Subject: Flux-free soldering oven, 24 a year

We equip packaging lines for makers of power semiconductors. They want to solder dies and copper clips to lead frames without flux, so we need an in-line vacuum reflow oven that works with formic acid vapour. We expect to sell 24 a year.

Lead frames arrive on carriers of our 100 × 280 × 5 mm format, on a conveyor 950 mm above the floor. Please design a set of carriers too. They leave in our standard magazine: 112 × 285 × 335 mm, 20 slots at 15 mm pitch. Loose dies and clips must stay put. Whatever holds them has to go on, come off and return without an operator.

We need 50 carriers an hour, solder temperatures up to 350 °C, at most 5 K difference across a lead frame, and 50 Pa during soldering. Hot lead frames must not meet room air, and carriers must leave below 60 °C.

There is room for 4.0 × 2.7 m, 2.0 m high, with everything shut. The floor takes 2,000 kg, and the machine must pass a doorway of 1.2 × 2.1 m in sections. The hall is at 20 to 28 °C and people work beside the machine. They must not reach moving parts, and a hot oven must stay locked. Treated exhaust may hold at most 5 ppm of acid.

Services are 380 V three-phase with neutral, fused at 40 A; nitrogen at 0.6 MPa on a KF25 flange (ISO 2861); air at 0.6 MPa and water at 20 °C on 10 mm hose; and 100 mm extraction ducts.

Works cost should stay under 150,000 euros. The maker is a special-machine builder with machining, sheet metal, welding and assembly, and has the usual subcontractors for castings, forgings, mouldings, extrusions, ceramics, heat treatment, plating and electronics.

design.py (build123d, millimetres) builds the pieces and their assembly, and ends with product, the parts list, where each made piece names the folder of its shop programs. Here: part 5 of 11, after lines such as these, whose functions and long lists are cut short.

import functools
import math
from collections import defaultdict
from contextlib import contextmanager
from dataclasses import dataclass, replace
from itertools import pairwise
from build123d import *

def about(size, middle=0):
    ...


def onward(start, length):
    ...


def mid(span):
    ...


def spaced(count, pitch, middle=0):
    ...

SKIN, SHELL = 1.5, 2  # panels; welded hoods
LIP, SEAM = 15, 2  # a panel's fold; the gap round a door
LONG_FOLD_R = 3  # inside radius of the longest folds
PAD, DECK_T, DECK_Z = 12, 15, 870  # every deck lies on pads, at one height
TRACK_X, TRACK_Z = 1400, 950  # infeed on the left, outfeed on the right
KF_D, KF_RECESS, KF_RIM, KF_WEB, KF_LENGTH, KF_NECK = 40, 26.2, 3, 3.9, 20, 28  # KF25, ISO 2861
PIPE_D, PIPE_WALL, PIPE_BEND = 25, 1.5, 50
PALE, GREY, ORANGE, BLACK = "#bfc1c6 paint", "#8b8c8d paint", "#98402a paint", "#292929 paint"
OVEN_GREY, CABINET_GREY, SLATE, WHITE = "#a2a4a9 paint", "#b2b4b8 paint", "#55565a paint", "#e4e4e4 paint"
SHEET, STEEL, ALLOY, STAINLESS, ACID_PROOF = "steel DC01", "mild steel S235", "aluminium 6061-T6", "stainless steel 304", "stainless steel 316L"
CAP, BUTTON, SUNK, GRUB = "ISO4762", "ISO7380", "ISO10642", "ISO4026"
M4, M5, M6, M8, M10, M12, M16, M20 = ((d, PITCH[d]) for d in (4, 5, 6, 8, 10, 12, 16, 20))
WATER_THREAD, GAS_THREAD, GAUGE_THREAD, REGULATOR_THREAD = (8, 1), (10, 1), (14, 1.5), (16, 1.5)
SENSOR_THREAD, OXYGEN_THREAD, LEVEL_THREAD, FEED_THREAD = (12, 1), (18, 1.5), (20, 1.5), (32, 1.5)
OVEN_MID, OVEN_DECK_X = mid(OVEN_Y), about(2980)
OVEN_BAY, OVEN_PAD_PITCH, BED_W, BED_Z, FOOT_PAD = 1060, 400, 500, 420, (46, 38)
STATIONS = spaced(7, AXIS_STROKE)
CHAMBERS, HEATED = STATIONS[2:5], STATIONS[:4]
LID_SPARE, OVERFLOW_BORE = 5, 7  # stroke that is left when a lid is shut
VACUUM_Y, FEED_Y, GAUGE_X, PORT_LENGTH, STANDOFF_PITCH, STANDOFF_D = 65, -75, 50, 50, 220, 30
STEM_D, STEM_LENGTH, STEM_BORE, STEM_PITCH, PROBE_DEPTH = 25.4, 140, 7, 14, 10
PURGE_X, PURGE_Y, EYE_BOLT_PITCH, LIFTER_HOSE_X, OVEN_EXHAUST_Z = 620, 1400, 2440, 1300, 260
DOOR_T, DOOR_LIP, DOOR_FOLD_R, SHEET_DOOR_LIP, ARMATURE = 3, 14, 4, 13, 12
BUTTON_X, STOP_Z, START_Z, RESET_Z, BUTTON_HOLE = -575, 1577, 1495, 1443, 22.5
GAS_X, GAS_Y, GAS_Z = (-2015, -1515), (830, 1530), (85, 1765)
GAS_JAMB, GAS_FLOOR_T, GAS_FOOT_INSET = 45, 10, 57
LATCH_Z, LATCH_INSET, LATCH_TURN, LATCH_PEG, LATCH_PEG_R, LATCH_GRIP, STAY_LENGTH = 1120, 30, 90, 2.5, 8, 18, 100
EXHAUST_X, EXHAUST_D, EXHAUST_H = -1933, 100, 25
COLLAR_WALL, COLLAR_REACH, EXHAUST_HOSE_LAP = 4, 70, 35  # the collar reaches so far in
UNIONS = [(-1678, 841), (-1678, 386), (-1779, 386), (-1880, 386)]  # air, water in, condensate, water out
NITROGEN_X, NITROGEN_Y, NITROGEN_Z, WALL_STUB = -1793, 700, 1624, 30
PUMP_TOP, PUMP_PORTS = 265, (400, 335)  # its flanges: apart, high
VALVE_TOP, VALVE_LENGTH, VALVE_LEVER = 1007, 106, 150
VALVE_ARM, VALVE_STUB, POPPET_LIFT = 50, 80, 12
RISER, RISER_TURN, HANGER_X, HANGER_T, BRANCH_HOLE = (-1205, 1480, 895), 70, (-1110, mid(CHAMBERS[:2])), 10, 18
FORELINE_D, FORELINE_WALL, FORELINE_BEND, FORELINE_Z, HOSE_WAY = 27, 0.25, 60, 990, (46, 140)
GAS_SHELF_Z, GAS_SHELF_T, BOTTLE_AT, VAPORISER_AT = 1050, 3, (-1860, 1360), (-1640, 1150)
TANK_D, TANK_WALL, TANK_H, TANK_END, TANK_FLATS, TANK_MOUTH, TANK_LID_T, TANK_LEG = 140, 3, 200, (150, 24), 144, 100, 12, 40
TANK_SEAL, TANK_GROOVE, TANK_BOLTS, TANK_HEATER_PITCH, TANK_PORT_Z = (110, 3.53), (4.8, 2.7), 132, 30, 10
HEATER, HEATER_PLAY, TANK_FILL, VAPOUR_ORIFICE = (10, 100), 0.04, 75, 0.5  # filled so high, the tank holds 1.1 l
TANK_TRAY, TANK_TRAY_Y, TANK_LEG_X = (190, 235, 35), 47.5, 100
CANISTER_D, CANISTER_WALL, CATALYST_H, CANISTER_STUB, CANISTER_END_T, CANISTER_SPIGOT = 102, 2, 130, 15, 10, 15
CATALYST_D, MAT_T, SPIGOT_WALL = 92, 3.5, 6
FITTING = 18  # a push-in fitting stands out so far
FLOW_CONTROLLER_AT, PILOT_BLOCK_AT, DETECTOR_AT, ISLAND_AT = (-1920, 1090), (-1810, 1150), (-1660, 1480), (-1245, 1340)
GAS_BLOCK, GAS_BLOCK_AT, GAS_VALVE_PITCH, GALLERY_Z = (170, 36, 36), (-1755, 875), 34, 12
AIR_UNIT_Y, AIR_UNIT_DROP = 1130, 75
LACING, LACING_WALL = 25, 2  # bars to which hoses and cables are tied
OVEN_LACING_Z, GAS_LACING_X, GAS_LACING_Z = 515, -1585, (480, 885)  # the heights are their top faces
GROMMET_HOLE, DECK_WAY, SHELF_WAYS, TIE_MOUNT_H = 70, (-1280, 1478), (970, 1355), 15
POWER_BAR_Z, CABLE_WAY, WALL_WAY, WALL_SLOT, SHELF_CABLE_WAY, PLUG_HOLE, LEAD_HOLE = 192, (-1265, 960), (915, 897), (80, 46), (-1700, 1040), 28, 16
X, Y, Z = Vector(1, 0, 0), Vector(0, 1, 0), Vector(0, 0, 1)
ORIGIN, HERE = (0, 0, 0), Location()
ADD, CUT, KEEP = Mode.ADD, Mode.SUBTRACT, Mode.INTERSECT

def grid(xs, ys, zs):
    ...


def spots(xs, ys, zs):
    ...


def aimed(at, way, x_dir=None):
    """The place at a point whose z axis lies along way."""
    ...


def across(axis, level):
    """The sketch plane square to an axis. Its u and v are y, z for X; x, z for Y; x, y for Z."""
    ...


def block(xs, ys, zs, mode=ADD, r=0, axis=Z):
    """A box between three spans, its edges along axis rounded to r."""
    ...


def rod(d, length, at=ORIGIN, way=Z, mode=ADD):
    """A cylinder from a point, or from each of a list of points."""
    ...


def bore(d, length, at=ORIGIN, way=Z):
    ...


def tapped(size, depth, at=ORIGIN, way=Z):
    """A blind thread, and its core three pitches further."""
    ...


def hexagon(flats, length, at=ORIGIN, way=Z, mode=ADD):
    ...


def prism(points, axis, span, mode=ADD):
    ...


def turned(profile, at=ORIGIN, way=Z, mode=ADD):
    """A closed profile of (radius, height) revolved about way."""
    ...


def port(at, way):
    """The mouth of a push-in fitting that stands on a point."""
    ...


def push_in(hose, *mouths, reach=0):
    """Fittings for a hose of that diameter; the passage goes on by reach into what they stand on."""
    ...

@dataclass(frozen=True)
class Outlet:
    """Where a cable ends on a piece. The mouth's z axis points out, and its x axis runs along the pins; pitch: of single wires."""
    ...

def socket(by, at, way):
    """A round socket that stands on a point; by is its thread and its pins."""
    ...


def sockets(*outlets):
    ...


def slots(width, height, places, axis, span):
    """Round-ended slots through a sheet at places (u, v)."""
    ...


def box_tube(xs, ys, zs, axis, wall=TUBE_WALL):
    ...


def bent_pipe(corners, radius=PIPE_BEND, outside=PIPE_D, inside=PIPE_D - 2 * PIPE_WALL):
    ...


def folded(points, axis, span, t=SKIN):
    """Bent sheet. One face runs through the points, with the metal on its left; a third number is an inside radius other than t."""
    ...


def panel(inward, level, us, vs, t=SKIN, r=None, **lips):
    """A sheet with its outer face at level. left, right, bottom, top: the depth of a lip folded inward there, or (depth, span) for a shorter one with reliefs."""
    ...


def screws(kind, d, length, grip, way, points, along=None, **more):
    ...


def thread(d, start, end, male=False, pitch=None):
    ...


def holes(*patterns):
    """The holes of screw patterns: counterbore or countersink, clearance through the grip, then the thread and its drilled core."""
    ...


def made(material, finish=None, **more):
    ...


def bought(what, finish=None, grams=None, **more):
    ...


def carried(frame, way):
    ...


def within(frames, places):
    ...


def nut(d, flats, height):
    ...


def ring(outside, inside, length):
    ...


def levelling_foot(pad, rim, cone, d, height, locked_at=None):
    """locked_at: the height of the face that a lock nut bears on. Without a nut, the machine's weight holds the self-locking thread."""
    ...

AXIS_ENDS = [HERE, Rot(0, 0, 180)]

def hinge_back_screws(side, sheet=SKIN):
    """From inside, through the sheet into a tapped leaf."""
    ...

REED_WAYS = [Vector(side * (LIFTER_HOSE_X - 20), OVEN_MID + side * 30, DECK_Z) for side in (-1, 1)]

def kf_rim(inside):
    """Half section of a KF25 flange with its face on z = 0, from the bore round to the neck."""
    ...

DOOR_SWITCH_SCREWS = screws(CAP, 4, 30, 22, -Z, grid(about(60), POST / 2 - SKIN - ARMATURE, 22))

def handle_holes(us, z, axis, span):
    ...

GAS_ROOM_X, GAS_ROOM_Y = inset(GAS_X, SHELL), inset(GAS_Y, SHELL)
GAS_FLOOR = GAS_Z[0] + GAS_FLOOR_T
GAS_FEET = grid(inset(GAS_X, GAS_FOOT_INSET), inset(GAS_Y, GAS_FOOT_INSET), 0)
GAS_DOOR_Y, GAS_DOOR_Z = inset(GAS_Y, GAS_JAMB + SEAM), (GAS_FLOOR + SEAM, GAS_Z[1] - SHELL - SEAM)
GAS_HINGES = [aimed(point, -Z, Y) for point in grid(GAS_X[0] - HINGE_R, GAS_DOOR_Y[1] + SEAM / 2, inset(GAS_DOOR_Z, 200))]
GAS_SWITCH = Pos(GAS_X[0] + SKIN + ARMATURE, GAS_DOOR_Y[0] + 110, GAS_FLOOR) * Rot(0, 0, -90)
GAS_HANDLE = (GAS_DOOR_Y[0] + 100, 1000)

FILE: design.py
GAS_COLLAR, COLLAR_PORTS = Pos(EXHAUST_X, mid(GAS_Y), GAS_Z[1]), [aimed((0, way.Y * EXHAUST_D / 2, -COLLAR_REACH / 2), way) for way in (-Y, Y)]
GAS_LATCH = aimed((GAS_X[0], GAS_DOOR_Y[0] + LATCH_INSET, LATCH_Z), X, -Y)
STAY_SCREW = screws(CAP, 8, 16, SHELL, -Z, [(0, 0, STAY_LENGTH + SHELL)])
WALL_FLANGE_Y = GAS_Y[0] - KF_LENGTH
PIPE_FACE_Y, PIPE_FACE_Z = WALL_FLANGE_Y - KF_WEB, VALVE_TOP + KF_WEB
NITROGEN_LINE = [(0, PIPE_FACE_Y - KF_LENGTH - NITROGEN_Y, 0), ORIGIN, (0, 0, PIPE_FACE_Z + KF_LENGTH - NITROGEN_Z)]
VALVE = Pos(NITROGEN_X, NITROGEN_Y, VALVE_TOP - VALVE_LENGTH / 2)
VALVE_STAY = aimed((NITROGEN_X, GAS_Y[0] - STAY_LENGTH, VALVE.position.Z), Y)
VALVE_PAD = VALVE_STAY.position - VALVE.position
PUMP = Pos(mid(GAS_X), mid(GAS_Y), GAS_FLOOR)
PUMP_WATER_IN, PUMP_WATER_OUT = port((45, 20, PUMP_TOP + 45), Z), aimed((UNIONS[3][0] - mid(GAS_X), 0, UNIONS[3][1] - GAS_FLOOR), -Y, Z)
UNION_MOUTH, PUMP_SOCKET = aimed((0, 0, -26), -Z), socket("M17 4", (115, -278, PUMP_TOP), Z)
PUMP_SCREWS = screws(CAP, 8, 16, 6, -Z, grid(about(310), about(440), 6), deep=17)
BALL_VALVE = "three-piece ball valve KF25, 316L with PTFE seats, hand lever"
CAM_LATCH = "quarter-turn cam latch M22 x 1.5 with key and detent spring, cam 45"


def gas_shell():
    """The door's latch turns behind the jamb's folded edge."""
    (left, right), front = GAS_X, GAS_Y[0]
    folded([(left + LATCH_GRIP, front + GAS_JAMB), (left, front + GAS_JAMB), (left, front), (right, front), (right, mid(GAS_Y))], Z, GAS_Z, SHELL)
    for zs in zip(GAS_Z, GAS_DOOR_Z):
        block(onward(left, LATCH_GRIP), onward(front + GAS_JAMB, -2 * SHELL - 0.5), zs, CUT)


@made(SHEET, CABINET_GREY)
def make_gas_cabinet_front():
    with BuildPart() as part:
        gas_shell()
        bore(16.5, SHELL, [(x, GAS_Y[0], z) for x, z in UNIONS], Y)
        bore(PIPE_D + 0.2, SHELL, (NITROGEN_X, GAS_Y[0], NITROGEN_Z), Y)
        slots(*WALL_SLOT, [WALL_WAY], X, onward(GAS_X[1], -SHELL))  # cables from the oven
        holes(STAY_SCREW.on(VALVE_STAY))
    return part.part


@made(SHEET, CABINET_GREY)
def make_gas_cabinet_back():
    with BuildPart() as part:
        gas_shell()
        mirror(about=across(Y, mid(GAS_Y)), mode=Mode.REPLACE)
        slots(*HOSE_WAY, [(RISER[1], FORELINE_Z - (HOSE_WAY[1] - HOSE_WAY[0]) / 2)], X, onward(GAS_X[1], -SHELL))  # to the oven
        holes(hinge_back_screws(1, SHELL).on(*GAS_HINGES))
    return part.part


@made(STEEL, CABINET_GREY)
def make_gas_cabinet_floor():
    with BuildPart() as part:
        block(GAS_ROOM_X, GAS_ROOM_Y, (GAS_Z[0], GAS_FLOOR), r=4)
        bore(M12[0], GAS_FLOOR, GAS_FEET)
        holes(PUMP_SCREWS.on(PUMP), replace(DOOR_SWITCH_SCREWS, deep=33).on(GAS_SWITCH))
    return part.part


@made(SHEET, CABINET_GREY)
def make_gas_cabinet_roof():
    with BuildPart() as part:
        block(GAS_ROOM_X, GAS_ROOM_Y, onward(GAS_Z[1], -SHELL), r=SHELL)
        bore(EXHAUST_D + 0.2, SHELL, GAS_COLLAR.position, -Z)
    return part.part


@made(STEEL, GREY)
def make_exhaust_collar():
    """The wall's outside is z = 0. Its inner end has two ports"""
    with BuildPart() as part:
        rod(EXHAUST_D, EXHAUST_H + COLLAR_REACH, (0, 0, -COLLAR_REACH))
        bore(EXHAUST_D - 2 * COLLAR_WALL, EXHAUST_H + COLLAR_REACH, (0, 0, -COLLAR_REACH))
        bore(GAUGE_THREAD[0], EXHAUST_D, COLLAR_PORTS[0].position, Y)
    return part.part

@made(SHEET, CABINET_GREY)
def make_gas_door():
    xs = onward(GAS_X[0], SKIN)
    with BuildPart() as part:
        panel(X, GAS_X[0], GAS_DOOR_Y, GAS_DOOR_Z, r=LONG_FOLD_R, **dict.fromkeys(("left", "right", "bottom", "top"), SHEET_DOOR_LIP))
        slots(70, 6, [(y, z) for y in spaced(5, 85, mid(GAS_Y)) for z in spaced(8, 16, 220)], X, xs)  # the extraction draws air in here
        handle_holes(GAS_HANDLE[:1], GAS_HANDLE[1], X, xs)
        bore(BUTTON_HOLE, SKIN, GAS_LATCH.position, X)
        holes(hinge_back_screws(-1).on(*GAS_HINGES))
    return part.part


@bought(CAM_LATCH, "chrome", 40, threads=[thread(22, ORIGIN, (0, 0, LATCH_GRIP), True, 1.5)])
def make_latch_housing():
    """The door's face is z = 0."""
    with BuildPart() as part:
        turned([(6.03, -4), (14, -4, 1.5), (14, 0), (11, 0), (11, LATCH_GRIP), (6.03, LATCH_GRIP)])
        with BuildLine() as way:
            CenterArc(ORIGIN, LATCH_PEG_R, 0, LATCH_TURN)
        with BuildSketch(across(Z, LATCH_GRIP)):
            SlotArc(way.wire(), LATCH_PEG + 0.04)
        extrude(amount=-LATCH_PEG, mode=CUT)
    return part.part


@bought(CAM_LATCH, "zinc steel", 45)
def make_latch_cam():
    seat = LATCH_GRIP + 0.05
    with BuildPart() as part:
        block((-10, 45), about(20), onward(seat, 4), r=6)
        rod(12, seat + 4, (0, 0, seat), -Z)
        rod(LATCH_PEG, LATCH_PEG - 0.5, (LATCH_PEG_R, 0, seat), -Z)
        block(about(2), about(8), (-4, 6), CUT)  # keyway
    return part.part


@bought("levelling foot M12 x 90 with lock nut, pad 60", "zinc steel", 275, threads=[thread(12, (0, 0, GAS_Z[0]), (0, 0, 110), True)])
def make_gas_cabinet_foot():
    return levelling_foot(60, 10, 20, 12, 110, GAS_Z[0])


@bought("bulkhead push-in union for 10 hose, M16 x 1", "black plastic", 30, threads=[thread(16, ORIGIN, (0, 0, -20), True, 1)])
def make_bulkhead_union():
    with BuildPart() as part:
        turned([(3.5, -26), (7, -26), (7, -20), (8, -20), (8, 0), (11, 0), (11, 24, 2), (7, 24), (7, 27), (9, 27), (9, 30), (5, 30), (5, 10), (3.5, 10)])
    return part.part


@bought("bulkhead nut M16 x 1", "nickel", 8, threads=[thread(16, ORIGIN, (0, 0, 5), pitch=1)])
def make_bulkhead_nut():
    return nut(16, 22, 5)


@made(ACID_PROOF)
def make_wall_flange():
    """KF25 outside the cabinet, a weld end inside it."""
    inside = PIPE_D - 2 * PIPE_WALL
    with BuildPart() as part:
        turned([*kf_rim(inside), (KF_NECK / 2, KF_LENGTH), (PIPE_D / 2, KF_LENGTH), (PIPE_D / 2, KF_LENGTH + WALL_STUB), (inside / 2, KF_LENGTH + WALL_STUB)])
    return part.part


@made(ACID_PROOF)
def make_pipe_flange():
    """KF25."""
    inside = PIPE_D - 2 * PIPE_WALL
    with BuildPart() as part:
        turned([*kf_rim(inside), (KF_NECK / 2, KF_LENGTH - 6), (PIPE_D / 2, KF_LENGTH - 3), (PIPE_D / 2, KF_LENGTH), (inside / 2, KF_LENGTH)])
    return part.part


@made(ACID_PROOF)
def make_nitrogen_pipe():
    """The origin is the corner of its centre line."""
    with BuildPart() as part:
        bent_pipe(NITROGEN_LINE)
    return part.part


@bought("KF25 centring ring, 316L with FKM O-ring and an outer overpressure ring for 7 bar", "stainless steel", 18)
def make_centring_ring():
    web, rim = KF_WEB / 2, KF_D / 2
    half = [(12, web + 2), (13, web + 2), (13, web), (19, web, 1.5), (19, 0.4), (rim + 0.15, 0.4), (rim + 0.15, 3.5), (rim + 1.5, 3.5)]
    with BuildPart() as part:
        turned([(r, -z, *corner) for r, z, *corner in half] + half[::-1])
    return part.part


def clamp_half(side):
    slope, half = math.tan(math.radians(15)), KF_WEB / 2 + KF_RIM
    flank = [(r, half + (KF_D / 2 - r) * slope) for r in (22, 16)]
    turned([*flank, (16, 8), (28, 8), (28, -8), (16, -8), *[(r, -z) for r, z in flank[::-1]]])
    rod(14, 14, (0, -31, -7))  # hinge
    block(about(16), (25, 42), about(14), r=3)
    block((0, side * 30), about(90), about(16), KEEP)


@bought("KF25 hinged clamp with wing nut", "blackened steel", 40)
def make_clamp_jaw():
    with BuildPart() as part:
        clamp_half(-1)
    return part.part


@bought("KF25 hinged clamp with wing nut", "blackened steel", 60)
def make_clamp_wing_jaw():
    with BuildPart() as part:
        clamp_half(1)
        rod(6, 40, (8, 35, 0), X)
        rod(13, 16, (30, 35, 0), X)
        prism([(36, 30), (60, 16, 4), (66, 30, 3), (50, 35), (66, 40, 3), (60, 54, 4), (36, 40)], Z, about(4))  # wings
    return part.part


@bought(BALL_VALVE, "#c42020 paint", 1100, threads=[thread(8, VALVE_PAD, VALVE_PAD - Y * 11)])
def make_valve_body():
    half = VALVE_LENGTH / 2
    with BuildPart() as part:
        for way in (Z, -Z):
            turned([*kf_rim(20), (KF_NECK / 2, half - 20), (10, half - 20)], way * -half, way)
            block(about(58), about(58), (way.Z * 20, way.Z * 31), r=8)
        rod(50, 40, (0, 0, -20))
        rod(8, 68, grid(about(44), about(44), -34))  # tie bolts
        rod(24, 40, way=-Y)
        rod(20, VALVE_PAD.Y, way=Y)  # mounting pad
        bore(M8[0], 11, VALVE_PAD, -Y)
        rod(5, 16, (-13.5, -29, -25.5), -Y)
        block((14, 22), (-45, -20), (11, 22))  # the lever stops on this and on the pin
        Sphere(17.05, mode=CUT)
        bore(20, VALVE_LENGTH, (0, 0, -half))
        bore(10.06, 40, way=-Y)
    return part.part


@bought(BALL_VALVE, "#c42020 paint", 220)
def make_valve_lever():
    with BuildPart() as part:
        Sphere(17)
        rod(10, 44, way=-Y)
        bore(20, 40, (0, 0, -20))
        block(about(22), (-44.1, -40.1), (-40, 11), r=10.9, axis=Y)
        prism([(-40.1, -28), (-44.1, -28), (-58, -44), (-58, -VALVE_LEVER, 2), (-51, -VALVE_LEVER, 2), (-51, -44)], X, about(22))
        hexagon(14, 7, (0, -44, 0), -Y)
    return part.part


@bought("hexagon spacer M8 x 100, male and female", "stainless steel", 110, threads=[thread(8, ORIGIN, (0, 0, -10), True), *STAY_SCREW.threads()])
def make_valve_stay():
    """Takes the hand's force from the ball valve into the cabinet's wall"""
    with BuildPart() as part:
        hexagon(13, STAY_LENGTH)
        rod(M8[0], 10, way=-Z)
        holes(STAY_SCREW)
    return part.part


@bought("dry multi-stage vacuum pump 100 m3/h, 380 V 1.5 kW, water-cooled, on rubber mounts", "#d8d8d4 paint", 100000,
        threads=[thread(GAUGE_THREAD[0], PUMP_WATER_OUT.position, PUMP_WATER_OUT.position + Y * 14, pitch=GAUGE_THREAD[1])])
def make_vacuum_pump():
    neck = PUMP_PORTS[1] - PUMP_TOP
    with BuildPart() as part:
        block(about(280), about(590), (25, PUMP_TOP), r=15, axis=Y)
        block((PUMP_WATER_OUT.position.X - 15, 65), (0, 40), (PUMP_TOP - 15, PUMP_TOP + 45), r=4)  # water block
        push_in(10, PUMP_WATER_IN)
        sockets(PUMP_SOCKET)
        tapped(GAUGE_THREAD, 14, PUMP_WATER_OUT.position, Y)
        for y in about(440):
            block(about(340), about(50, y), (0, 6), r=6)
            rod(40, 19, grid(about(200), y, 6))
        for y in about(PUMP_PORTS[0]):  # KF25 inlet and outlet
            turned([*kf_rim(22), (KF_NECK / 2, neck), (11, neck)], (0, y, PUMP_PORTS[1]), -Z)
        holes(PUMP_SCREWS)
    return part.part


# ==== Vacuum line ====
PORT_FACE_Z = DECK_Z - PORT_LENGTH
MANIFOLD_Y, MANIFOLD_Z, MANIFOLD_END = OVEN_MID + VACUUM_Y + VALVE_STUB, PORT_FACE_Z - KF_WEB - VALVE_ARM, CHAMBERS[-1] + 120
ANGLE_VALVES = spots(CHAMBERS, OVEN_MID + VACUUM_Y, MANIFOLD_Z)
VALVE_JOINTS = within(ANGLE_VALVES, spots(0, 0, VALVE_ARM + KF_WEB / 2))
PUMP_OUTLET, PUMP_INLET = within(PUMP, spots(0, about(PUMP_PORTS[0]), PUMP_PORTS[1] + KF_WEB / 2))
RISER_JOINT = Pos(*RISER) * Pos(0, 0, KF_WEB / 2)
HANGER_SCREW, MANIFOLD_CAP_SCREW = (screws(CAP, 5, 25, DECK_T, -Z, [(x, MANIFOLD_Y, DECK_Z)]) for x in (0, MANIFOLD_END + HANGER_T / 2))
HANGERS = spots(HANGER_X, 0, 0)
ANGLE_VALVE = "bellows angle valve 316L, KF25 and a weld stub with edge-welded bellows, air actuator 40 bore, spring shut"
VALVE_PILOT = port((-24, -30, 0), -X)
MANIFOLD_KNEE = RISER[0] + (RISER[1] - MANIFOLD_Y) / math.tan(math.radians(RISER_TURN))
MANIFOLD_LINE = [(MANIFOLD_END, MANIFOLD_Y, MANIFOLD_Z), (MANIFOLD_KNEE, MANIFOLD_Y, MANIFOLD_Z), (*RISER[:2], MANIFOLD_Z), (*RISER[:2], RISER[2] - KF_LENGTH)]


@bought(ANGLE_VALVE, "stainless steel", 750, material=ACID_PROOF)
def make_angle_valve():
    inside = PIPE_D - 2 * PIPE_WALL
    with BuildPart() as part:
        block(about(48), (-95, 25), about(48), r=6, axis=Y)
        turned([*kf_rim(inside), (KF_NECK / 2, 30), (inside / 2, 30)], (0, 0, VALVE_ARM), -Z)
        rod(PIPE_D - 1, VALVE_STUB, way=Y)
        rod(38, 2, grid(0, spaced(9, 4, 44), 0), Y)  # the bellows lets the flange find its port, 2 each way; its leaves are solid
        bore(PIPE_D, 2 * PIPE_D, (-PIPE_D, VALVE_STUB, 0), X)  # notched to the manifold
        bore(36, 38, (0, -20, 0), Y)
        bore(inside - 1, VALVE_STUB, way=Y)
        bore(inside, VALVE_ARM)
        bore(8.06, 50, way=-Y)
        bore(40, 8 + POPPET_LIFT, (0, -50, 0), -Y)
        push_in(4, VALVE_PILOT, reach=11)
        bore(2, 20, (-15, -30, 0), -Y)  # air lifts the piston
        bore(2, 25, (0, -95, 0), Y)  # the spring's room breathes
    return part.part


@bought(ANGLE_VALVE, "stainless steel", 110)
def make_angle_valve_poppet():
    with BuildPart() as part:
        turned([(0, 18), (16, 18), (16, 12), (4, 12), (4, -50), (19.97, -50), (19.97, -58), (0, -58)], way=Y)
    return part.part


@made(ACID_PROOF)
def make_vacuum_manifold():
    with BuildPart() as part:
        bent_pipe(MANIFOLD_LINE)
        bore(BRANCH_HOLE, PIPE_D, grid(CHAMBERS, MANIFOLD_Y, MANIFOLD_Z), -Y)
    return part.part


@made(ACID_PROOF)
def make_manifold_cap():
    """Shuts the manifold's far end, and hangs it from the deck."""
    with BuildPart() as part:
        block(onward(MANIFOLD_END, HANGER_T), about(PIPE_D + 15, MANIFOLD_Y), (MANIFOLD_Z - 20, DECK_Z - DECK_T), r=5, axis=X)
        holes(MANIFOLD_CAP_SCREW)
    return part.part


@made(ACID_PROOF)
def make_manifold_hanger():
    """The one between the valves takes the pull of their evacuated bellows."""
    xs = about(HANGER_T)
    with BuildPart() as part:
        block(xs, about(PIPE_D + 15, MANIFOLD_Y), (MANIFOLD_Z - 20, DECK_Z - DECK_T), r=5, axis=X)
        bore(PIPE_D + 0.2, HANGER_T, (xs[0], MANIFOLD_Y, MANIFOLD_Z), X)
        holes(HANGER_SCREW)
    return part.part


@bought("corrugated vacuum hose 316L, KF25 ends, 1100 long", "stainless steel", 330, flexible=True)
def make_foreline_hose():
    """Drawn at the mean diameter of its corrugations"""
    inside = PIPE_D - 2 * PIPE_WALL
    start, end = (place.position + Z * (KF_WEB / 2) for place in (RISER_JOINT, PUMP_INLET))
    drop = Vector(GAS_X[1] - 105, start.Y, FORELINE_Z)
    with BuildPart() as part:
        bent_pipe([start + Z * KF_LENGTH, (start.X, start.Y, FORELINE_Z), drop, drop - Z * 334, end + Z * 130, end + Z * KF_LENGTH], FORELINE_BEND, FORELINE_D, FORELINE_D - 2 * FORELINE_WALL)
        for face in (start, end):
            turned([*kf_rim(inside), (KF_NECK / 2, KF_LENGTH + 2), (inside / 2, KF_LENGTH + 2)], face)
    return part.part


# ==== What is screwed into chambers, plates and tanks ====
ACID_MOUTH, ACID_PILOT, REGULATOR_MOUTH = Pos(0, 0, 70), port((64, 0, 42), X), port((0, 0, 75), Z)
SWEEP_MOUTH, RELIEF_MOUTH, REGULATOR_BRANCH = port((-13, 0, 52), -X), port((0, 0, 50), Z), port((24, 0, 42), X)
GAUGE_SOCKET, LEVEL_SOCKET, PROBE_LEADS = socket("M12 4", (0, 0, 60), Z), socket("M12 4", (0, 0, 15), Z), Outlet("lead", Pos(0, 0, 10), 1.3)


def screwed_in(size, reach):
    return [thread(size[0], ORIGIN, (0, 0, -reach), True, size[1])]


def nipple(size, reach, flats, body_d, length):
    """Thread below z = 0; hexagon and body above. A sealing ring in the hexagon's face comes with the unit"""
    rod(size[0], reach, way=-Z)
    hexagon(flats, flats / 3)
    rod(body_d, length)


@bought("screw-in thermocouple M6, duplex type K, for regulator and thermal cut-out", "stainless steel", 5, threads=screwed_in(M6, 8))
def make_thermocouple():
    with BuildPart() as part:
        nipple(M6, 8, 10, 5, 10)
    return part.part


def transmitter():
    with BuildPart() as part:
        nipple(GAUGE_THREAD, 12, 27, 26, 60)
        sockets(GAUGE_SOCKET)
        bore(4, 12, way=-Z)
    return part.part


@bought("absolute pressure transmitter 0.1 to 1100 mbar, 316L, M14 x 1.5 with FKM ring, 24 V 20 mA", "stainless steel", 160, threads=screwed_in(GAUGE_THREAD, 12))
def make_pressure_transmitter():
    return transmitter()


@bought("absolute pressure transmitter 0 to 2.5 bar, 316L, M14 x 1.5 with FFKM ring, 24 V 20 mA", "stainless steel", 160, threads=screwed_in(GAUGE_THREAD, 12))
def make_tank_transmitter():
    return transmitter()


@bought("relief valve 0.5 bar, 316L and FFKM, vacuum-tight, M14 x 1.5, outlet for 6 hose", "stainless steel", 120, threads=screwed_in(GAUGE_THREAD, 12))
def make_relief_valve():
    """Blows off into the vented container. It passes the 0.8 g/s that both heaters could boil."""
    with BuildPart() as part:
        nipple(GAUGE_THREAD, 12, 19, 18, 50)
        push_in(6, RELIEF_MOUTH, reach=30)
        bore(6, 30, (0, 0, -12))
    return part.part


@bought("vacuum quick coupling for 25.4 tube, M32 x 1.5, 316L with FKM ring", "stainless steel", 150, threads=screwed_in(FEED_THREAD, 18))
def make_stem_coupling():
    with BuildPart() as part:
        nipple(FEED_THREAD, 18, 36, 34, 20)
        rod(40, 18, (0, 0, 18))
        bore(STEM_D + 0.2, 54, (0, 0, -18))
    return part.part


def diaphragm_valve(inlet):
    nipple(GAS_THREAD, 9, 17, 12, 70)
    block(about(26), about(26), (24, 60), r=2)
    turned([(0, 0), (10, 0), (10, 28), (20, 28), (20, 64, 3), (0, 64)], (0, 0, 42), X)
    bore(inlet, 1, (0, 0, -9))
    bore(4.6, 48, (0, 0, -8))
    bore(4.6, 26, (0, 0, 44))
    push_in(4, ACID_PILOT)


@bought("air-operated diaphragm valve 316L with PTFE seat, spring shut, M10 x 1 swivel nut with FFKM ring", "stainless steel", 280, threads=screwed_in(GAS_THREAD, 9))
def make_acid_valve():
    with BuildPart() as part:
        diaphragm_valve(4.6)
    return part.part


@bought("air-operated diaphragm valve 316L with PTFE seat, 0.5 orifice and purge port, spring shut, M10 x 1 swivel nut with FFKM ring", "stainless steel", 300, threads=screwed_in(GAS_THREAD, 9))
def make_vapour_valve():
    """Its orifice, in the warm rim, meters 13 mg/s into an evacuated chamber. The hose stays under 30 mbar, short of the 45 at which the acid condenses at 20 C.
    The chamber's nitrogen comes in behind the seat, and sweeps the whole hose before the lid lifts."""
    with BuildPart() as part:
        diaphragm_valve(VAPOUR_ORIFICE)
        push_in(6, SWEEP_MOUTH, reach=13)
    return part.part


@bought("level switch, PTFE float on a 316L stem, M20 x 1.5 with FFKM ring, 24 V", "stainless steel", 140, threads=screwed_in(LEVEL_THREAD, TANK_LID_T))
def make_level_switch():
    with BuildPart() as part:
        nipple(LEVEL_THREAD, TANK_LID_T, 27, 18, 15)
        sockets(LEVEL_SOCKET)
        rod(8, TANK_H + 25, way=-Z)
        rod(17, 25, grid(0, 0, (-TANK_H - 20, TANK_END[1] + TANK_FILL - 12.5 - TANK_TOP)))  # low and high floats
    return part.part


@bought("nitrogen pressure regulator 0 to 0.7 MPa with gauge and two outlets, M16 x 1.5 with FKM ring", "stainless steel", 650, threads=screwed_in(REGULATOR_THREAD, 12))
def make_nitrogen_regulator():
    with BuildPart() as part:
        nipple(REGULATOR_THREAD, 12, 22, 20, 75)
        turned([(0, -25), (25, -25), (25, 25), (16, 45), (16, 60), (22, 60), (22, 85, 4), (0, 85)], (0, 0, 42), Y)
        turned([(0, 0), (6, 0), (6, 32), (21, 32), (21, 52), (0, 52)], (0, 0, 42), -X)
        bore(10, 87, (0, 0, -12))
        push_in(8, REGULATOR_MOUTH)
        push_in(8, REGULATOR_BRANCH, reach=24)
    return part.part


@made(ACID_PROOF)
def make_regulator_socket():
    """Welded on the wall flange's inner end."""
    return ring(PIPE_D, REGULATOR_THREAD[0], KF_LENGTH)


# ==== Acid supply: the vaporiser is drawn from the underside of its base ====
VAPORISER, DRIP_TRAY = Pos(*VAPORISER_AT, GAS_SHELF_Z + TANK_LEG), Pos(*BOTTLE_AT, GAS_SHELF_Z)
SHELF_HOLES = [*grid(GAS_LACING_X, SHELF_WAYS, GAS_SHELF_Z), (*SHELF_CABLE_WAY, GAS_SHELF_Z)]
TANK_RIM_Z = onward(TANK_END[1] + TANK_H, TANK_END[1])
TANK_TOP = TANK_RIM_Z[1] + TANK_LID_T
TANK_INLET, TANK_PROBE = (aimed((0, way.Y * TANK_FLATS / 2, TANK_PORT_Z), way, Z) for way in (Y, -Y))
TANK_OUTLETS = [aimed((0, way.Y * TANK_FLATS / 2, mid(TANK_RIM_Z)), way, -X) for way in (Y, -Y)]
DIP_TUBE, RETURN_TUBE, VENT_TUBE = *spots(about(36), 0, 315), Pos(0, -24, 315)  # on the acid container
TANK_LEVEL, TANK_GAUGE = spots(about(50), 0, TANK_TOP)
TANK_RELIEF, VAPORISER_LEADS = Pos(0, 35, TANK_TOP), Outlet("mould", Pos(0, 0, HEATER[1] + 30))
TANK_LID_SCREWS = screws(CAP, 5, 20, TANK_LID_T, -Z, [place.position + Z * TANK_TOP for place in PolarLocations(TANK_BOLTS / 2, 6)])
TANK_LEG_SCREW = screws(BUTTON, 5, 10, SHELL, -Z, [(TANK_LEG_X + 11, 0, SHELL - TANK_LEG)])
TANK_SET_SCREWS = screws(GRUB, 4, 5, 0, Z, grid(about(TANK_HEATER_PITCH), 0, 0), sunk=1, deep=6)


@made(SHEET, CABINET_GREY)
def make_gas_shelf():
    xs, pipe = (GAS_X[0] + 2 * LIP, GAS_ROOM_X[1]), PUMP_OUTLET.position
    with BuildPart() as part:
        panel(-Z, GAS_SHELF_Z, xs, GAS_ROOM_Y, GAS_SHELF_T, left=(30, (pipe.Y + 30, GAS_ROOM_Y[1] - 15)))
        block(GAS_ROOM_X, GAS_ROOM_Y, GAS_Z, KEEP, 4)
        block((GAS_X[0], pipe.X + PIPE_D), about(PIPE_D + 1, pipe.Y), GAS_Z, CUT, PIPE_D)  # steadies the exhaust pipe
        bore(GROMMET_HOLE, GAS_SHELF_T, SHELF_HOLES, -Z)
        bore(M6[0], GAS_SHELF_T, [(mount.position.X, mount.position.Y, GAS_SHELF_Z) for mount in SHELF_MOUNTS], -Z)
        holes(TANK_LEG_SCREW.on(*within(VAPORISER, AXIS_ENDS)), *[row.on(place) for place, row in SHELF_UNITS])
    return part.part


def open_tray(width, length, height):
    with BuildPart() as part:
        block(about(width), about(length), (0, height), r=20)
        block(about(width - 6), about(length - 6), (3, height), CUT, 17)
    return part.part


@bought("drip tray 250 x 230 x 110, PP", "white plastic", 450)
def make_drip_tray():
    return open_tray(250, 230, 110)


@bought("drip tray 235 x 190 x 35, PP", "white plastic", 190)
def make_vaporiser_tray():
    """Lies between the vaporiser's legs, under its inlet valve and the hose's end; it holds 1.3 l."""
    return open_tray(*TANK_TRAY)


@bought("formic acid container 5 l, 316L, with return and vent ports and a dip tube with dry-break coupling and anti-siphon valve, empty", "stainless steel", 2600)
def make_acid_container():
    """Never under pressure: it is vented to the roof collar, and the vaporiser's vacuum draws the acid over."""
    with BuildPart() as part:
        turned([(0, 0), (85, 0, 10), (85, 260, 40), (35, 260), (35, 290), (0, 290)])
        turned([(0, 2), (83, 2, 8), (83, 258, 38), (0, 258)], mode=CUT)
        for mouth, length in ((DIP_TUBE, 307), (RETURN_TUBE, 65), (VENT_TUBE, 60)):
            rod(10, length, mouth.position, -Z)
            bore(4, length, mouth.position, -Z)
    return part.part


def tank_end(z):
    rod(*TANK_END, (0, 0, z))
    block(about(TANK_END[0] + 2), about(TANK_FLATS), onward(z, TANK_END[1]), KEEP)


def valve_port(place, depth):
    tapped(GAS_THREAD, 11, place.position, carried(place, -Z))
    bore(4.5, depth, place.position, carried(place, -Z))


@made(ACID_PROOF)
def make_vaporiser_base():
    top = TANK_END[1]
    with BuildPart() as part:
        tank_end(0)
        turned([(0, TANK_PORT_Z - 4), (6, TANK_PORT_Z - 4), (6, top - 6), (20, top), (0, top)], mode=CUT)  # sump
        valve_port(TANK_INLET, TANK_FLATS / 2)
        bore(HEATER[0], (TANK_END[0] + HEATER[1]) / 2, grid(about(TANK_HEATER_PITCH), HEATER[1] / 2, TANK_PORT_Z), -Y)
        tapped(M6, PROBE_DEPTH, TANK_PROBE.position, Y)
        holes(TANK_SET_SCREWS)
    return part.part


@bought("cartridge heater 10 x 100 with a cold end, 220 V 200 W", "stainless steel", 40)
def make_vaporiser_heater():
    with BuildPart() as part:
        rod(HEATER[0] - HEATER_PLAY, HEATER[1])
        rod(8, VAPORISER_LEADS.mouth.position.Z)
    return part.part


@made(ACID_PROOF)
def make_vaporiser_wall():
    return ring(TANK_D, TANK_D - 2 * TANK_WALL, TANK_H)


@made(ACID_PROOF)
def make_vaporiser_rim():
    (inner, outer), top = about(TANK_GROOVE[0], sum(TANK_SEAL) / 2), TANK_RIM_Z[1]
    with BuildPart() as part:
        tank_end(TANK_RIM_Z[0])
        bore(TANK_MOUTH, TANK_END[1], (0, 0, top), -Z)
        turned([(inner, top), (inner, top - TANK_GROOVE[1]), (outer, top - TANK_GROOVE[1]), (outer, top)], mode=CUT)
        for outlet in TANK_OUTLETS:
            valve_port(outlet, TANK_MOUTH / 4)
        holes(TANK_LID_SCREWS)
    return part.part


@bought("O-ring 110 x 3.53, FFKM 75", "black rubber", 7, material="rubber FFKM")
def make_vaporiser_seal():
    with BuildPart() as part:
        with Locations((0, 0, TANK_RIM_Z[1] - TANK_GROOVE[1] + TANK_SEAL[1] / 2)):
            Torus(sum(TANK_SEAL) / 2, TANK_SEAL[1] / 2)
    return part.part


@made(ACID_PROOF)
def make_vaporiser_lid():
    with BuildPart() as part:
        rod(TANK_END[0], TANK_LID_T, (0, 0, TANK_RIM_Z[1]))
        bore(LEVEL_THREAD[0], TANK_LID_T, TANK_LEVEL.position, -Z)
        bore(GAUGE_THREAD[0], TANK_LID_T, [TANK_GAUGE.position, TANK_RELIEF.position], -Z)
        holes(TANK_LID_SCREWS)
    return part.part


@made(ACID_PROOF)
def make_vaporiser_leg():
    with BuildPart() as part:
        folded([(TANK_LEG_X + 21, SHELL - TANK_LEG), (TANK_LEG_X, SHELL - TANK_LEG), (TANK_LEG_X, 0), (45, 0)], Y, about(60), SHELL)
        holes(TANK_LEG_SCREW)
    return part.part


# ==== Exhaust: the catalyst canister stands on the pump's outlet ====
CANISTER_HEAD = CANISTER_STUB + CANISTER_END_T
CANISTER_H = CATALYST_H + 2 * (CANISTER_HEAD + CANISTER_SPIGOT)
CANISTER = PUMP_OUTLET * Pos(0, 0, KF_WEB / 2 + KF_LENGTH)
CANISTER_TOP = CANISTER * aimed((0, 0, CANISTER_H), -Z)
CANISTER_PORT = aimed((-32, 0, CANISTER_STUB), -Z)
CANISTER_FOOT, CATALYST = CANISTER * Rot(0, 0, 180), CANISTER * Pos(0, 0, CANISTER_HEAD + CANISTER_SPIGOT)
BAND_LEADS = Outlet("mould", Pos(CANISTER_D / 2 + 20, 0, 85))
EXHAUST_END = GAS_Z[1] - COLLAR_REACH - 15
EXHAUST_LINE = [CANISTER_TOP.position, (CANISTER.position.X, CANISTER.position.Y, EXHAUST_END - 300), *grid(EXHAUST_X, mid(GAS_Y), (EXHAUST_END - 100, EXHAUST_END))]


@made(ACID_PROOF)
def make_canister_end():
    """Its M6 port takes the added air below, and the thermocouple above."""
    inside, spigot, top = PIPE_D / 2 - PIPE_WALL, CANISTER_D / 2 - CANISTER_WALL - 0.1, CANISTER_HEAD + CANISTER_SPIGOT
    with BuildPart() as part:
        turned([(inside, 0), (PIPE_D / 2, 0), (PIPE_D / 2, CANISTER_STUB), (CANISTER_D / 2, CANISTER_STUB), (CANISTER_D / 2, CANISTER_HEAD),
                (spigot, CANISTER_HEAD), (spigot, top), (spigot - SPIGOT_WALL, top), (spigot - SPIGOT_WALL, CANISTER_HEAD), (inside, CANISTER_HEAD)])
        bore(6, CANISTER_END_T, CANISTER_PORT.position)
    return part.part


@made(ACID_PROOF)
def make_canister_tube():
    return ring(CANISTER_D, CANISTER_D - 2 * CANISTER_WALL, CANISTER_H - 2 * CANISTER_HEAD)


@bought("catalyst block 92 x 130, platinum on alumina honeycomb", "ceramic alumina", 460, material="ceramic alumina")
def make_catalyst_block():
    """Lies between the spigots of the canister's ends."""
    with BuildPart() as part:
        rod(CATALYST_D, CATALYST_H)
        chamfer(part.edges().filter_by(GeomType.CIRCLE), 1.5)
        bore(10, CATALYST_H, grid(spaced(5, 13), spaced(5, 13), 0))  # channels
    return part.part


@bought("catalyst mounting mat 3.5 thick, ceramic fibre felt", "white felt", 45, material="ceramic fibre felt")
def make_catalyst_mat():
    """Wrapped round the block and squeezed by the tube, it cushions the ceramic and lets no gas pass by."""
    middle = mid((CATALYST_D, CANISTER_D - 2 * CANISTER_WALL))
    return ring(middle + MAT_T, middle - MAT_T, CATALYST_H)


@bought("band heater 102 x 100 with clamp screw, 220 V 300 W", "stainless steel", 330)
def make_band_heater():
    with BuildPart() as part:
        add(ring(CANISTER_D + 8, CANISTER_D, 100))
        block(onward(CANISTER_D / 2 + 1, 28), about(26), (45, BAND_LEADS.mouth.position.Z), r=3, axis=X)  # terminal cap
    return part.part


@made(ACID_PROOF)
def make_exhaust_pipe():
    with BuildPart() as part:
        bent_pipe(EXHAUST_LINE)
    return part.part


@bought("PTFE hose 25 x 3, 145 long, with a worm-drive clip", "white plastic", 100, material="PTFE")
def make_exhaust_hose():
    """Leads the pump's exhaust out of the cabinet, up the middle of the roof collar into the house duct."""
    length = GAS_Z[1] + EXHAUST_H - EXHAUST_END + EXHAUST_HOSE_LAP
    with BuildPart() as part:
        rod(PIPE_D + 6, length)
        rod(PIPE_D + 8, 9, (0, 0, 8))
        rod(8, 20, (-PIPE_D / 2 - 6, -10, 12.5), Y)
        bore(PIPE_D, length)
    return part.part


# ==== Nitrogen, air and water ====
FLOW_CONTROLLER, GAS_MANIFOLD, PILOT_BLOCK = (Pos(*at, GAS_SHELF_Z) for at in (FLOW_CONTROLLER_AT, GAS_BLOCK_AT, PILOT_BLOCK_AT))
DETECTOR = Pos(*DETECTOR_AT, GAS_SHELF_Z) * Rot(0, 0, 90)
ISLAND, AIR_UNIT = Pos(*ISLAND_AT, BED_Z), Pos(GAS_LACING_X - LACING / 2, AIR_UNIT_Y, GAS_LACING_Z[1] - LACING / 2)
PURGE, OXYGEN_PORT = (aimed(at, -Z) for at in grid(about(2 * PURGE_X), PURGE_Y, DECK_Z - DECK_T))
TIE_MOUNTS = [Pos(-TRACK_X - 20, RISER[1], DECK_Z), aimed((STATIONS[-1] + 130, OVEN_MID + 110, DECK_Z - DECK_T), -Z, Y), *spots(-TRACK_X - 20, about(34, WALL_WAY[0]), DECK_Z),
              *[aimed(at, -Z, Y) for at in grid(about(45, REED_WAYS[1].X - 27.5), OVEN_MID - 190, DECK_Z - DECK_T)]]
SHELF_MOUNTS = [Pos(-1765, 1200, GAS_SHELF_Z) * Rot(0, 0, 90), aimed((-1880, 925, GAS_SHELF_Z - GAS_SHELF_T), -Z)]

GALLERY, PURGE_GALLERY = (aimed((way.X * GAS_BLOCK[0] / 2, 0, GALLERY_Z), way, Z) for way in (-X, X))
GAS_VALVE_SEATS = spots(spaced(4, GAS_VALVE_PITCH), 0, GAS_BLOCK[2])  # three chambers, hood
FLOW_IN, FLOW_OUT = (aimed((0, way.Y * 62, 12.7), way) for way in (Y, -Y))  # MFC foot: 124 over the ends
STRAIGHT_MOUTH, GAS_VALVE_MOUTH, SWITCH_MOUTH = port((0, 0, 8), Z), port((0, 0, 40), Z), port((0, 0, 70), Z)
TEE_RUN, ELBOW_MOUTH, NEEDLE_MOUTH, METER_MOUTH = port((0, 0, 38), Z), port((6, 0, 18), X), port((90, 0, 11), X), port((110, 0, 23), X)
PILOT_FEED, PILOT_OUTLETS = port((0, -40, 15), -Y), [port(at, Z) for at in grid(16, spaced(3, 16), 26)]
ISLAND_STATIONS = spaced(8, 16)
ISLAND_FEED, ISLAND_OUTLETS = port((-72, 34, 30), Z), [[port(at, Z) for at in grid(x, about(18, 10), 56)] for x in ISLAND_STATIONS]
AIR_LINE = Vector(-40, 0, -AIR_UNIT_DROP)
AIR_IN, AIR_OUT, AIR_DRAIN = port(AIR_LINE - Y * 75, -Y), port(AIR_LINE + Y * 65, Y), port(AIR_LINE + (0, -50, -125), -Z)
AIR_BRANCHES = [port(AIR_LINE + Y * 45 + way * 25, way) for way in (Z, -Z)]
ISLAND_TAP, ISLAND_SOCKET, FLOW_SOCKET = port((72, 5, 30), Z), Outlet("D-sub 25", Pos(0, -34, 36)), Outlet("D-sub 9", aimed((0, 0, 126), Z, Y))
COIL_SOCKET, DUMP_SOCKET, PILOT_SOCKET = socket("M8 3", (0, 11.5, 40), Z), socket("M8 3", AIR_LINE + (-14, 0, 42), -X), socket("M12 5", (-15, 33, 26), Z)
OXYGEN_SOCKET, FLOW_SWITCH_SOCKET, DETECTOR_SOCKET = socket("M12 4", (0, 0, 55), Z), socket("M12 4", (12, 0, 37), X), socket("M12 4", (0, 0, 85), Z)

FLOW_CONTROLLER_SCREWS = screws(CAP, 4, 8, GAS_SHELF_T, Z, [(side * 9, side * 34.5, -GAS_SHELF_T) for side in (-1, 1)])
GAS_MANIFOLD_SCREWS = screws(CAP, 5, 40, GAS_BLOCK[2], -Z, [(side * (GAS_BLOCK[0] / 2 - 9), side * 11, GAS_BLOCK[2]) for side in (-1, 1)])
DETECTOR_SCREWS = screws(CAP, 4, 12, 5, -Z, grid(0, about(92), 5))
PILOT_BLOCK_SCREWS = screws(CAP, 4, 30, 26, -Z, [(side * 17, side * 33, 26) for side in (-1, 1)])
ISLAND_SCREWS = screws(CAP, 5, 40, 30, -Z, grid(about(144), -20, 30), deep=46)
AIR_UNIT_SCREWS = screws(CAP, 4, 8, 3, X, grid(-3, about(40), 0))
SHELF_UNITS = [(FLOW_CONTROLLER, FLOW_CONTROLLER_SCREWS), (GAS_MANIFOLD, GAS_MANIFOLD_SCREWS), (PILOT_BLOCK, PILOT_BLOCK_SCREWS), (DETECTOR, DETECTOR_SCREWS)]


@bought("mass flow controller, nitrogen 150 l/min, 24 V 4 W, D-sub 9", "stainless steel", 620, threads=FLOW_CONTROLLER_SCREWS.threads())
def make_flow_controller():
    with BuildPart() as part:
        block(about(26), about(124 - 2 * FITTING), (0, 26))
        block(about(26), about(76), (26, 120), r=3)
        block(about(12), about(31), (120, 126), r=2)  # socket
        push_in(8, FLOW_IN, FLOW_OUT, reach=45)
        holes(FLOW_CONTROLLER_SCREWS)
    return part.part


@made(ACID_PROOF)
def make_gas_manifold():
    """Two galleries: the flow controller feeds the chambers, one at a time, and the purge meter feeds the hood."""
    length, width, height = GAS_BLOCK
    with BuildPart() as part:
        block(about(length), about(width), (0, height))
        for mouth, last in zip((GALLERY, PURGE_GALLERY), GAS_VALVE_SEATS[-2:]):
            bore(GAS_THREAD[0], 11, mouth.position, carried(mouth, -Z))
            bore(GAS_THREAD[0] - GAS_THREAD[1], abs((last.position - mouth.position).X) + 5, mouth.position, carried(mouth, -Z))
        for seat in GAS_VALVE_SEATS:
            valve_port(seat, height - GALLERY_Z)
        holes(GAS_MANIFOLD_SCREWS)
    return part.part


def coaxial_valve(hose):
    """The coil lies round the passage, so that the valve turns between its neighbours."""
    with BuildPart() as part:
        nipple(GAS_THREAD, 9, 14, 12, 40)
        rod(GAS_VALVE_PITCH - 2, 26, (0, 0, 14))
        sockets(COIL_SOCKET)
        push_in(hose, GAS_VALVE_MOUTH, reach=12)
        bore(4, 35, (0, 0, -9))
    return part.part


@bought("coaxial 2/2 solenoid valve with non-return seat, 316L and FFKM, spring shut, M10 x 1, for 6 hose, 24 V 4 W", "stainless steel", 130, threads=screwed_in(GAS_THREAD, 9))
def make_gas_valve():
    return coaxial_valve(6)


@bought("coaxial 2/2 solenoid valve, 316L and FKM, spring shut, M10 x 1, for 8 hose, 24 V 4 W", "stainless steel", 135, threads=screwed_in(GAS_THREAD, 9))
def make_purge_valve():
    return coaxial_valve(8)


@bought("flow meter with needle valve, nitrogen 50 to 500 l/min, M10 x 1 swivel nut, for 8 hose", "stainless steel", 320, threads=screwed_in(GAS_THREAD, 9))
def make_purge_meter():
    with BuildPart() as part:
        nipple(GAS_THREAD, 9, 14, 12, 8)
        block((-10, 110), about(30), (8, 38), r=3, axis=X)
        rod(18, 16, (90, 0, 38))  # knob
        push_in(8, METER_MOUTH, reach=113)
        bore(5, 32, (0, 0, -9))
    return part.part


def straight_fitting(hose, size=GAS_THREAD):
    with BuildPart() as part:
        nipple(size, 9, size[0] + 4, hose + 5, 8)
        push_in(hose, STRAIGHT_MOUTH, reach=17)
    return part.part


@bought("straight fitting 316L, M10 x 1 with FKM ring, for 8 hose", "stainless steel", 22, threads=screwed_in(GAS_THREAD, 9))
def make_manifold_fitting():
    return straight_fitting(8)


@bought("straight fitting 316L, M14 x 1.5, for 6 hose", "stainless steel", 28, threads=screwed_in(GAUGE_THREAD, 9))
def make_vent_fitting():
    return straight_fitting(6, GAUGE_THREAD)


@bought("vacuum-tight run tee 316L with an overflow valve 50 mbar on its branch, M10 x 1 with FFKM ring, for 6 hose", "stainless steel", 85, threads=screwed_in(GAS_THREAD, 9))
def make_chamber_tee():
    """Gas comes in along the run. Surplus nitrogen blows off into the extracted base long before it could lift the lid."""
    with BuildPart() as part:
        nipple(GAS_THREAD, 9, 14, 11, 26)
        block(about(16), about(16), (22, 38))
        rod(15, 30, (0, 0, 30), X)
        push_in(6, TEE_RUN, reach=47)
        bore(OVERFLOW_BORE, 14, grid((0, 16), 0, 30), X)  # on both sides of the poppet
    return part.part

@bought("swivel elbow, taper thread M8 x 1 DIN 158 with sealant, hexagon socket 5, nickel-plated brass, for 10 hose", "nickel", 35, threads=screwed_in(WATER_THREAD, 7))
def make_water_elbow():
    """It seals in its thread, and a key tightens it from below while its body stands still."""
    with BuildPart() as part:
        rod(WATER_THREAD[0], 7, way=-Z)
        rod(9, 10)
        block(about(12), about(16), (10, 26))
        hexagon(5, 4, (0, 0, 26), -Z, CUT)
        push_in(10, ELBOW_MOUTH, reach=9)
        bore(5.5, 25, (0, 0, -7))
    return part.part


@bought("banjo M6 with a stand-off tube, needle and non-return valve, all 316L, for 6 hose", "stainless steel", 60, threads=screwed_in(M6, 6))
def make_needle_valve():
    """Meters the air that the catalyst needs. Only the hollow screw turns, and the thin tube keeps the hose's end cool."""
    with BuildPart() as part:
        rod(M6[0], 6, way=-Z)
        rod(12, 17)
        hexagon(10, 5, (0, 0, 17))
        rod(6, 76, (0, 0, 11), X)
        block((76, 90), about(12), (5, 17))
        rod(8, 12, (83, 0, 5), -Z)  # needle
        push_in(6, NEEDLE_MOUTH, reach=92)
        bore(3, 17, (0, 0, -6))
    return part.part


@bought("sintered stainless diffuser M14 x 1.5 with fitting for 8 hose", "stainless steel", 45, threads=screwed_in(GAUGE_THREAD, DECK_T))
def make_purge_diffuser():
    with BuildPart() as part:
        nipple(GAUGE_THREAD, DECK_T, 19, 13, 8)
        rod(12, 60, way=-Z)
        push_in(8, STRAIGHT_MOUTH, reach=64)
        bore(4, 12, grid(-6, 0, spaced(4, 8, -38)), X)  # pores
    return part.part


@bought("zirconia oxygen sensor 10 ppm to 25 %, M18 x 1.5, 24 V 10 W", "stainless steel", 210, threads=screwed_in(OXYGEN_THREAD, DECK_T))
def make_oxygen_sensor():
    with BuildPart() as part:
        nipple(OXYGEN_THREAD, DECK_T, 27, 26, 55)
        rod(12, 60, way=-Z)  # probe
        sockets(OXYGEN_SOCKET)
    return part.part


@bought("water flow switch 2 to 16 l/min, M14 x 1.5, 24 V 30 mA", "#3c3c3c plastic", 170, threads=screwed_in(GAUGE_THREAD, 11))
def make_flow_switch():
    """Last in the water's way: without flow, heaters and pump stay off."""
    with BuildPart() as part:
        nipple(GAUGE_THREAD, 11, 19, 18, 70)
        block(about(24), about(28), (12, 62), r=3)
        sockets(FLOW_SWITCH_SOCKET)
        push_in(10, SWITCH_MOUTH, reach=81)
    return part.part


@bought("gas detector for formic acid, 0 to 20 ppm, and carbon monoxide, 24 V 2 W", "#d8b020 plastic", 260)
def make_gas_detector():
    with BuildPart() as part:
        block(about(40), about(106), (0, 5), r=5)
        block(about(40), about(76), (5, 85), r=5)
        rod(28, 16, (-20, 0, 32), -X)  # cell
        sockets(DETECTOR_SOCKET)
        holes(DETECTOR_SCREWS)
    return part.part


def duct_sensor(body_d):
    with BuildPart() as part:
        nipple(GAUGE_THREAD, 8, 19, 16, 10)
        rod(body_d, 45, (0, 0, 10))
        rod(10, 25, way=-Z)  # probe
        sockets(OXYGEN_SOCKET)
    return part.part


@bought("airflow switch 1 to 15 m/s, M14 x 1.5, 24 V 50 mA", "stainless steel", 110, threads=screwed_in(GAUGE_THREAD, 8))
def make_airflow_switch():
    """Without extraction, the safety relay keeps acid, nitrogen and pump off."""
    return duct_sensor(24)


@bought("duct gas detector for formic acid and carbon monoxide, M14 x 1.5, 24 V 2 W", "#d8b020 plastic", 180, threads=screwed_in(GAUGE_THREAD, 8))
def make_duct_gas_detector():
    return duct_sensor(45)


@bought("block of three 3/2 pilot valves, 24 V 1 W each, M12 5", "aluminium", 290)
def make_pilot_block():
    with BuildPart() as part:
        block(about(50), about(80), (0, 26), r=2)
        for mouth in PILOT_OUTLETS:
            block((-25, 8), about(15, mouth.position.Y), (26, 60), r=1)
        sockets(PILOT_SOCKET)
        push_in(6, PILOT_FEED)
        push_in(4, *PILOT_OUTLETS)
        holes(PILOT_BLOCK_SCREWS)
    return part.part


@bought("valve island, five 5/3 and three 3/2 valves with silencers, 24 V 1 W each, D-sub 25", "#c9ccd0 plastic", 1250)
def make_valve_island():
    """From the left: two lifters, three lids, three vacuum valves."""
    with BuildPart() as part:
        block(about(160), about(90), (0, 30), r=2)
        for x in ISLAND_STATIONS:
            block(about(15, x), (-12, 26), (30, 56), r=1)
        block(about(53), about(12, -34), (30, 36), r=2)  # socket
        rod(13, 30, (72, 34, 30))  # silencer
        push_in(10, ISLAND_FEED)
        push_in(4, *ISLAND_OUTLETS[0], *ISLAND_OUTLETS[1], *[pair[1] for pair in ISLAND_OUTLETS[5:]])
        push_in(6, ISLAND_TAP, *[mouth for pair in ISLAND_OUTLETS[2:5] for mouth in pair])
        holes(ISLAND_SCREWS)
    return part.part


@bought("air service unit: filter regulator 0.5 MPa with gauge and drain, dump valve 24 V 2 W, branch", "#c9ccd0 plastic", 980)
def make_air_unit():
    x, _, z = AIR_LINE
    with BuildPart() as part:
        block((-3, 0), about(60), (z - 20, LACING / 2), r=4, axis=X)
        block((x, -3), about(40), about(40, z))
        block(about(50, x), (-75, 65), about(50, z), r=5, axis=Y)
        turned([(0, -125), (20, -125, 10), (20, 0), (17, 0), (17, 68, 4), (0, 68)], AIR_LINE - Y * 50)  # bowl and knob
        rod(38, 16, AIR_LINE - (25, 50, 0), -X)  # gauge
        block(about(28, x), about(22), (z + 25, z + 55), r=2)  # coil
        sockets(DUMP_SOCKET)
        push_in(10, AIR_IN, AIR_OUT, AIR_DRAIN)
        push_in(6, *AIR_BRANCHES)
        holes(AIR_UNIT_SCREWS)
    return part.part


@made(STEEL, CABINET_GREY)
def make_gas_lacing_bar():
    with BuildPart() as part:
        box_tube(about(LACING, GAS_LACING_X), GAS_ROOM_Y, (GAS_LACING_Z[1] - LACING, GAS_LACING_Z[1]), Y)
        holes(AIR_UNIT_SCREWS.on(AIR_UNIT))
    return part.part


def grommet(wall):
    """The wall's top is z = 0."""
    r = GROMMET_HOLE / 2
    with BuildPart() as part:
        turned([(r - 4, 2, 1.5), (r + 2, 2), (r + 2, 0), (r, 0), (r, -wall), (r + 0.6, -wall), (r - 1, -wall - 3), (r - 4, -wall - 3, 1.5)])
    return part.part


@bought("snap-in grommet for a 70 hole in 3 sheet", "black plastic", 8, material="PA6")
def make_shelf_grommet():
    return grommet(GAS_SHELF_T)


@bought("snap-in grommet for a 70 hole in 1.5 sheet", "black plastic", 7, material="PA6")
def make_wall_grommet():
    return grommet(SKIN)


@bought("snap-in grommet with a slotted membrane, for a 70 hole in 15 plate", "black plastic", 22, material="PA6")
def make_deck_grommet():
    with BuildPart() as part:
        add(grommet(DECK_T))
        rod(GROMMET_HOLE - 4, 1, (0, 0, -DECK_T))
        slots(38, 54, [(0, 0)], Z, onward(-DECK_T, 1))
    return part.part
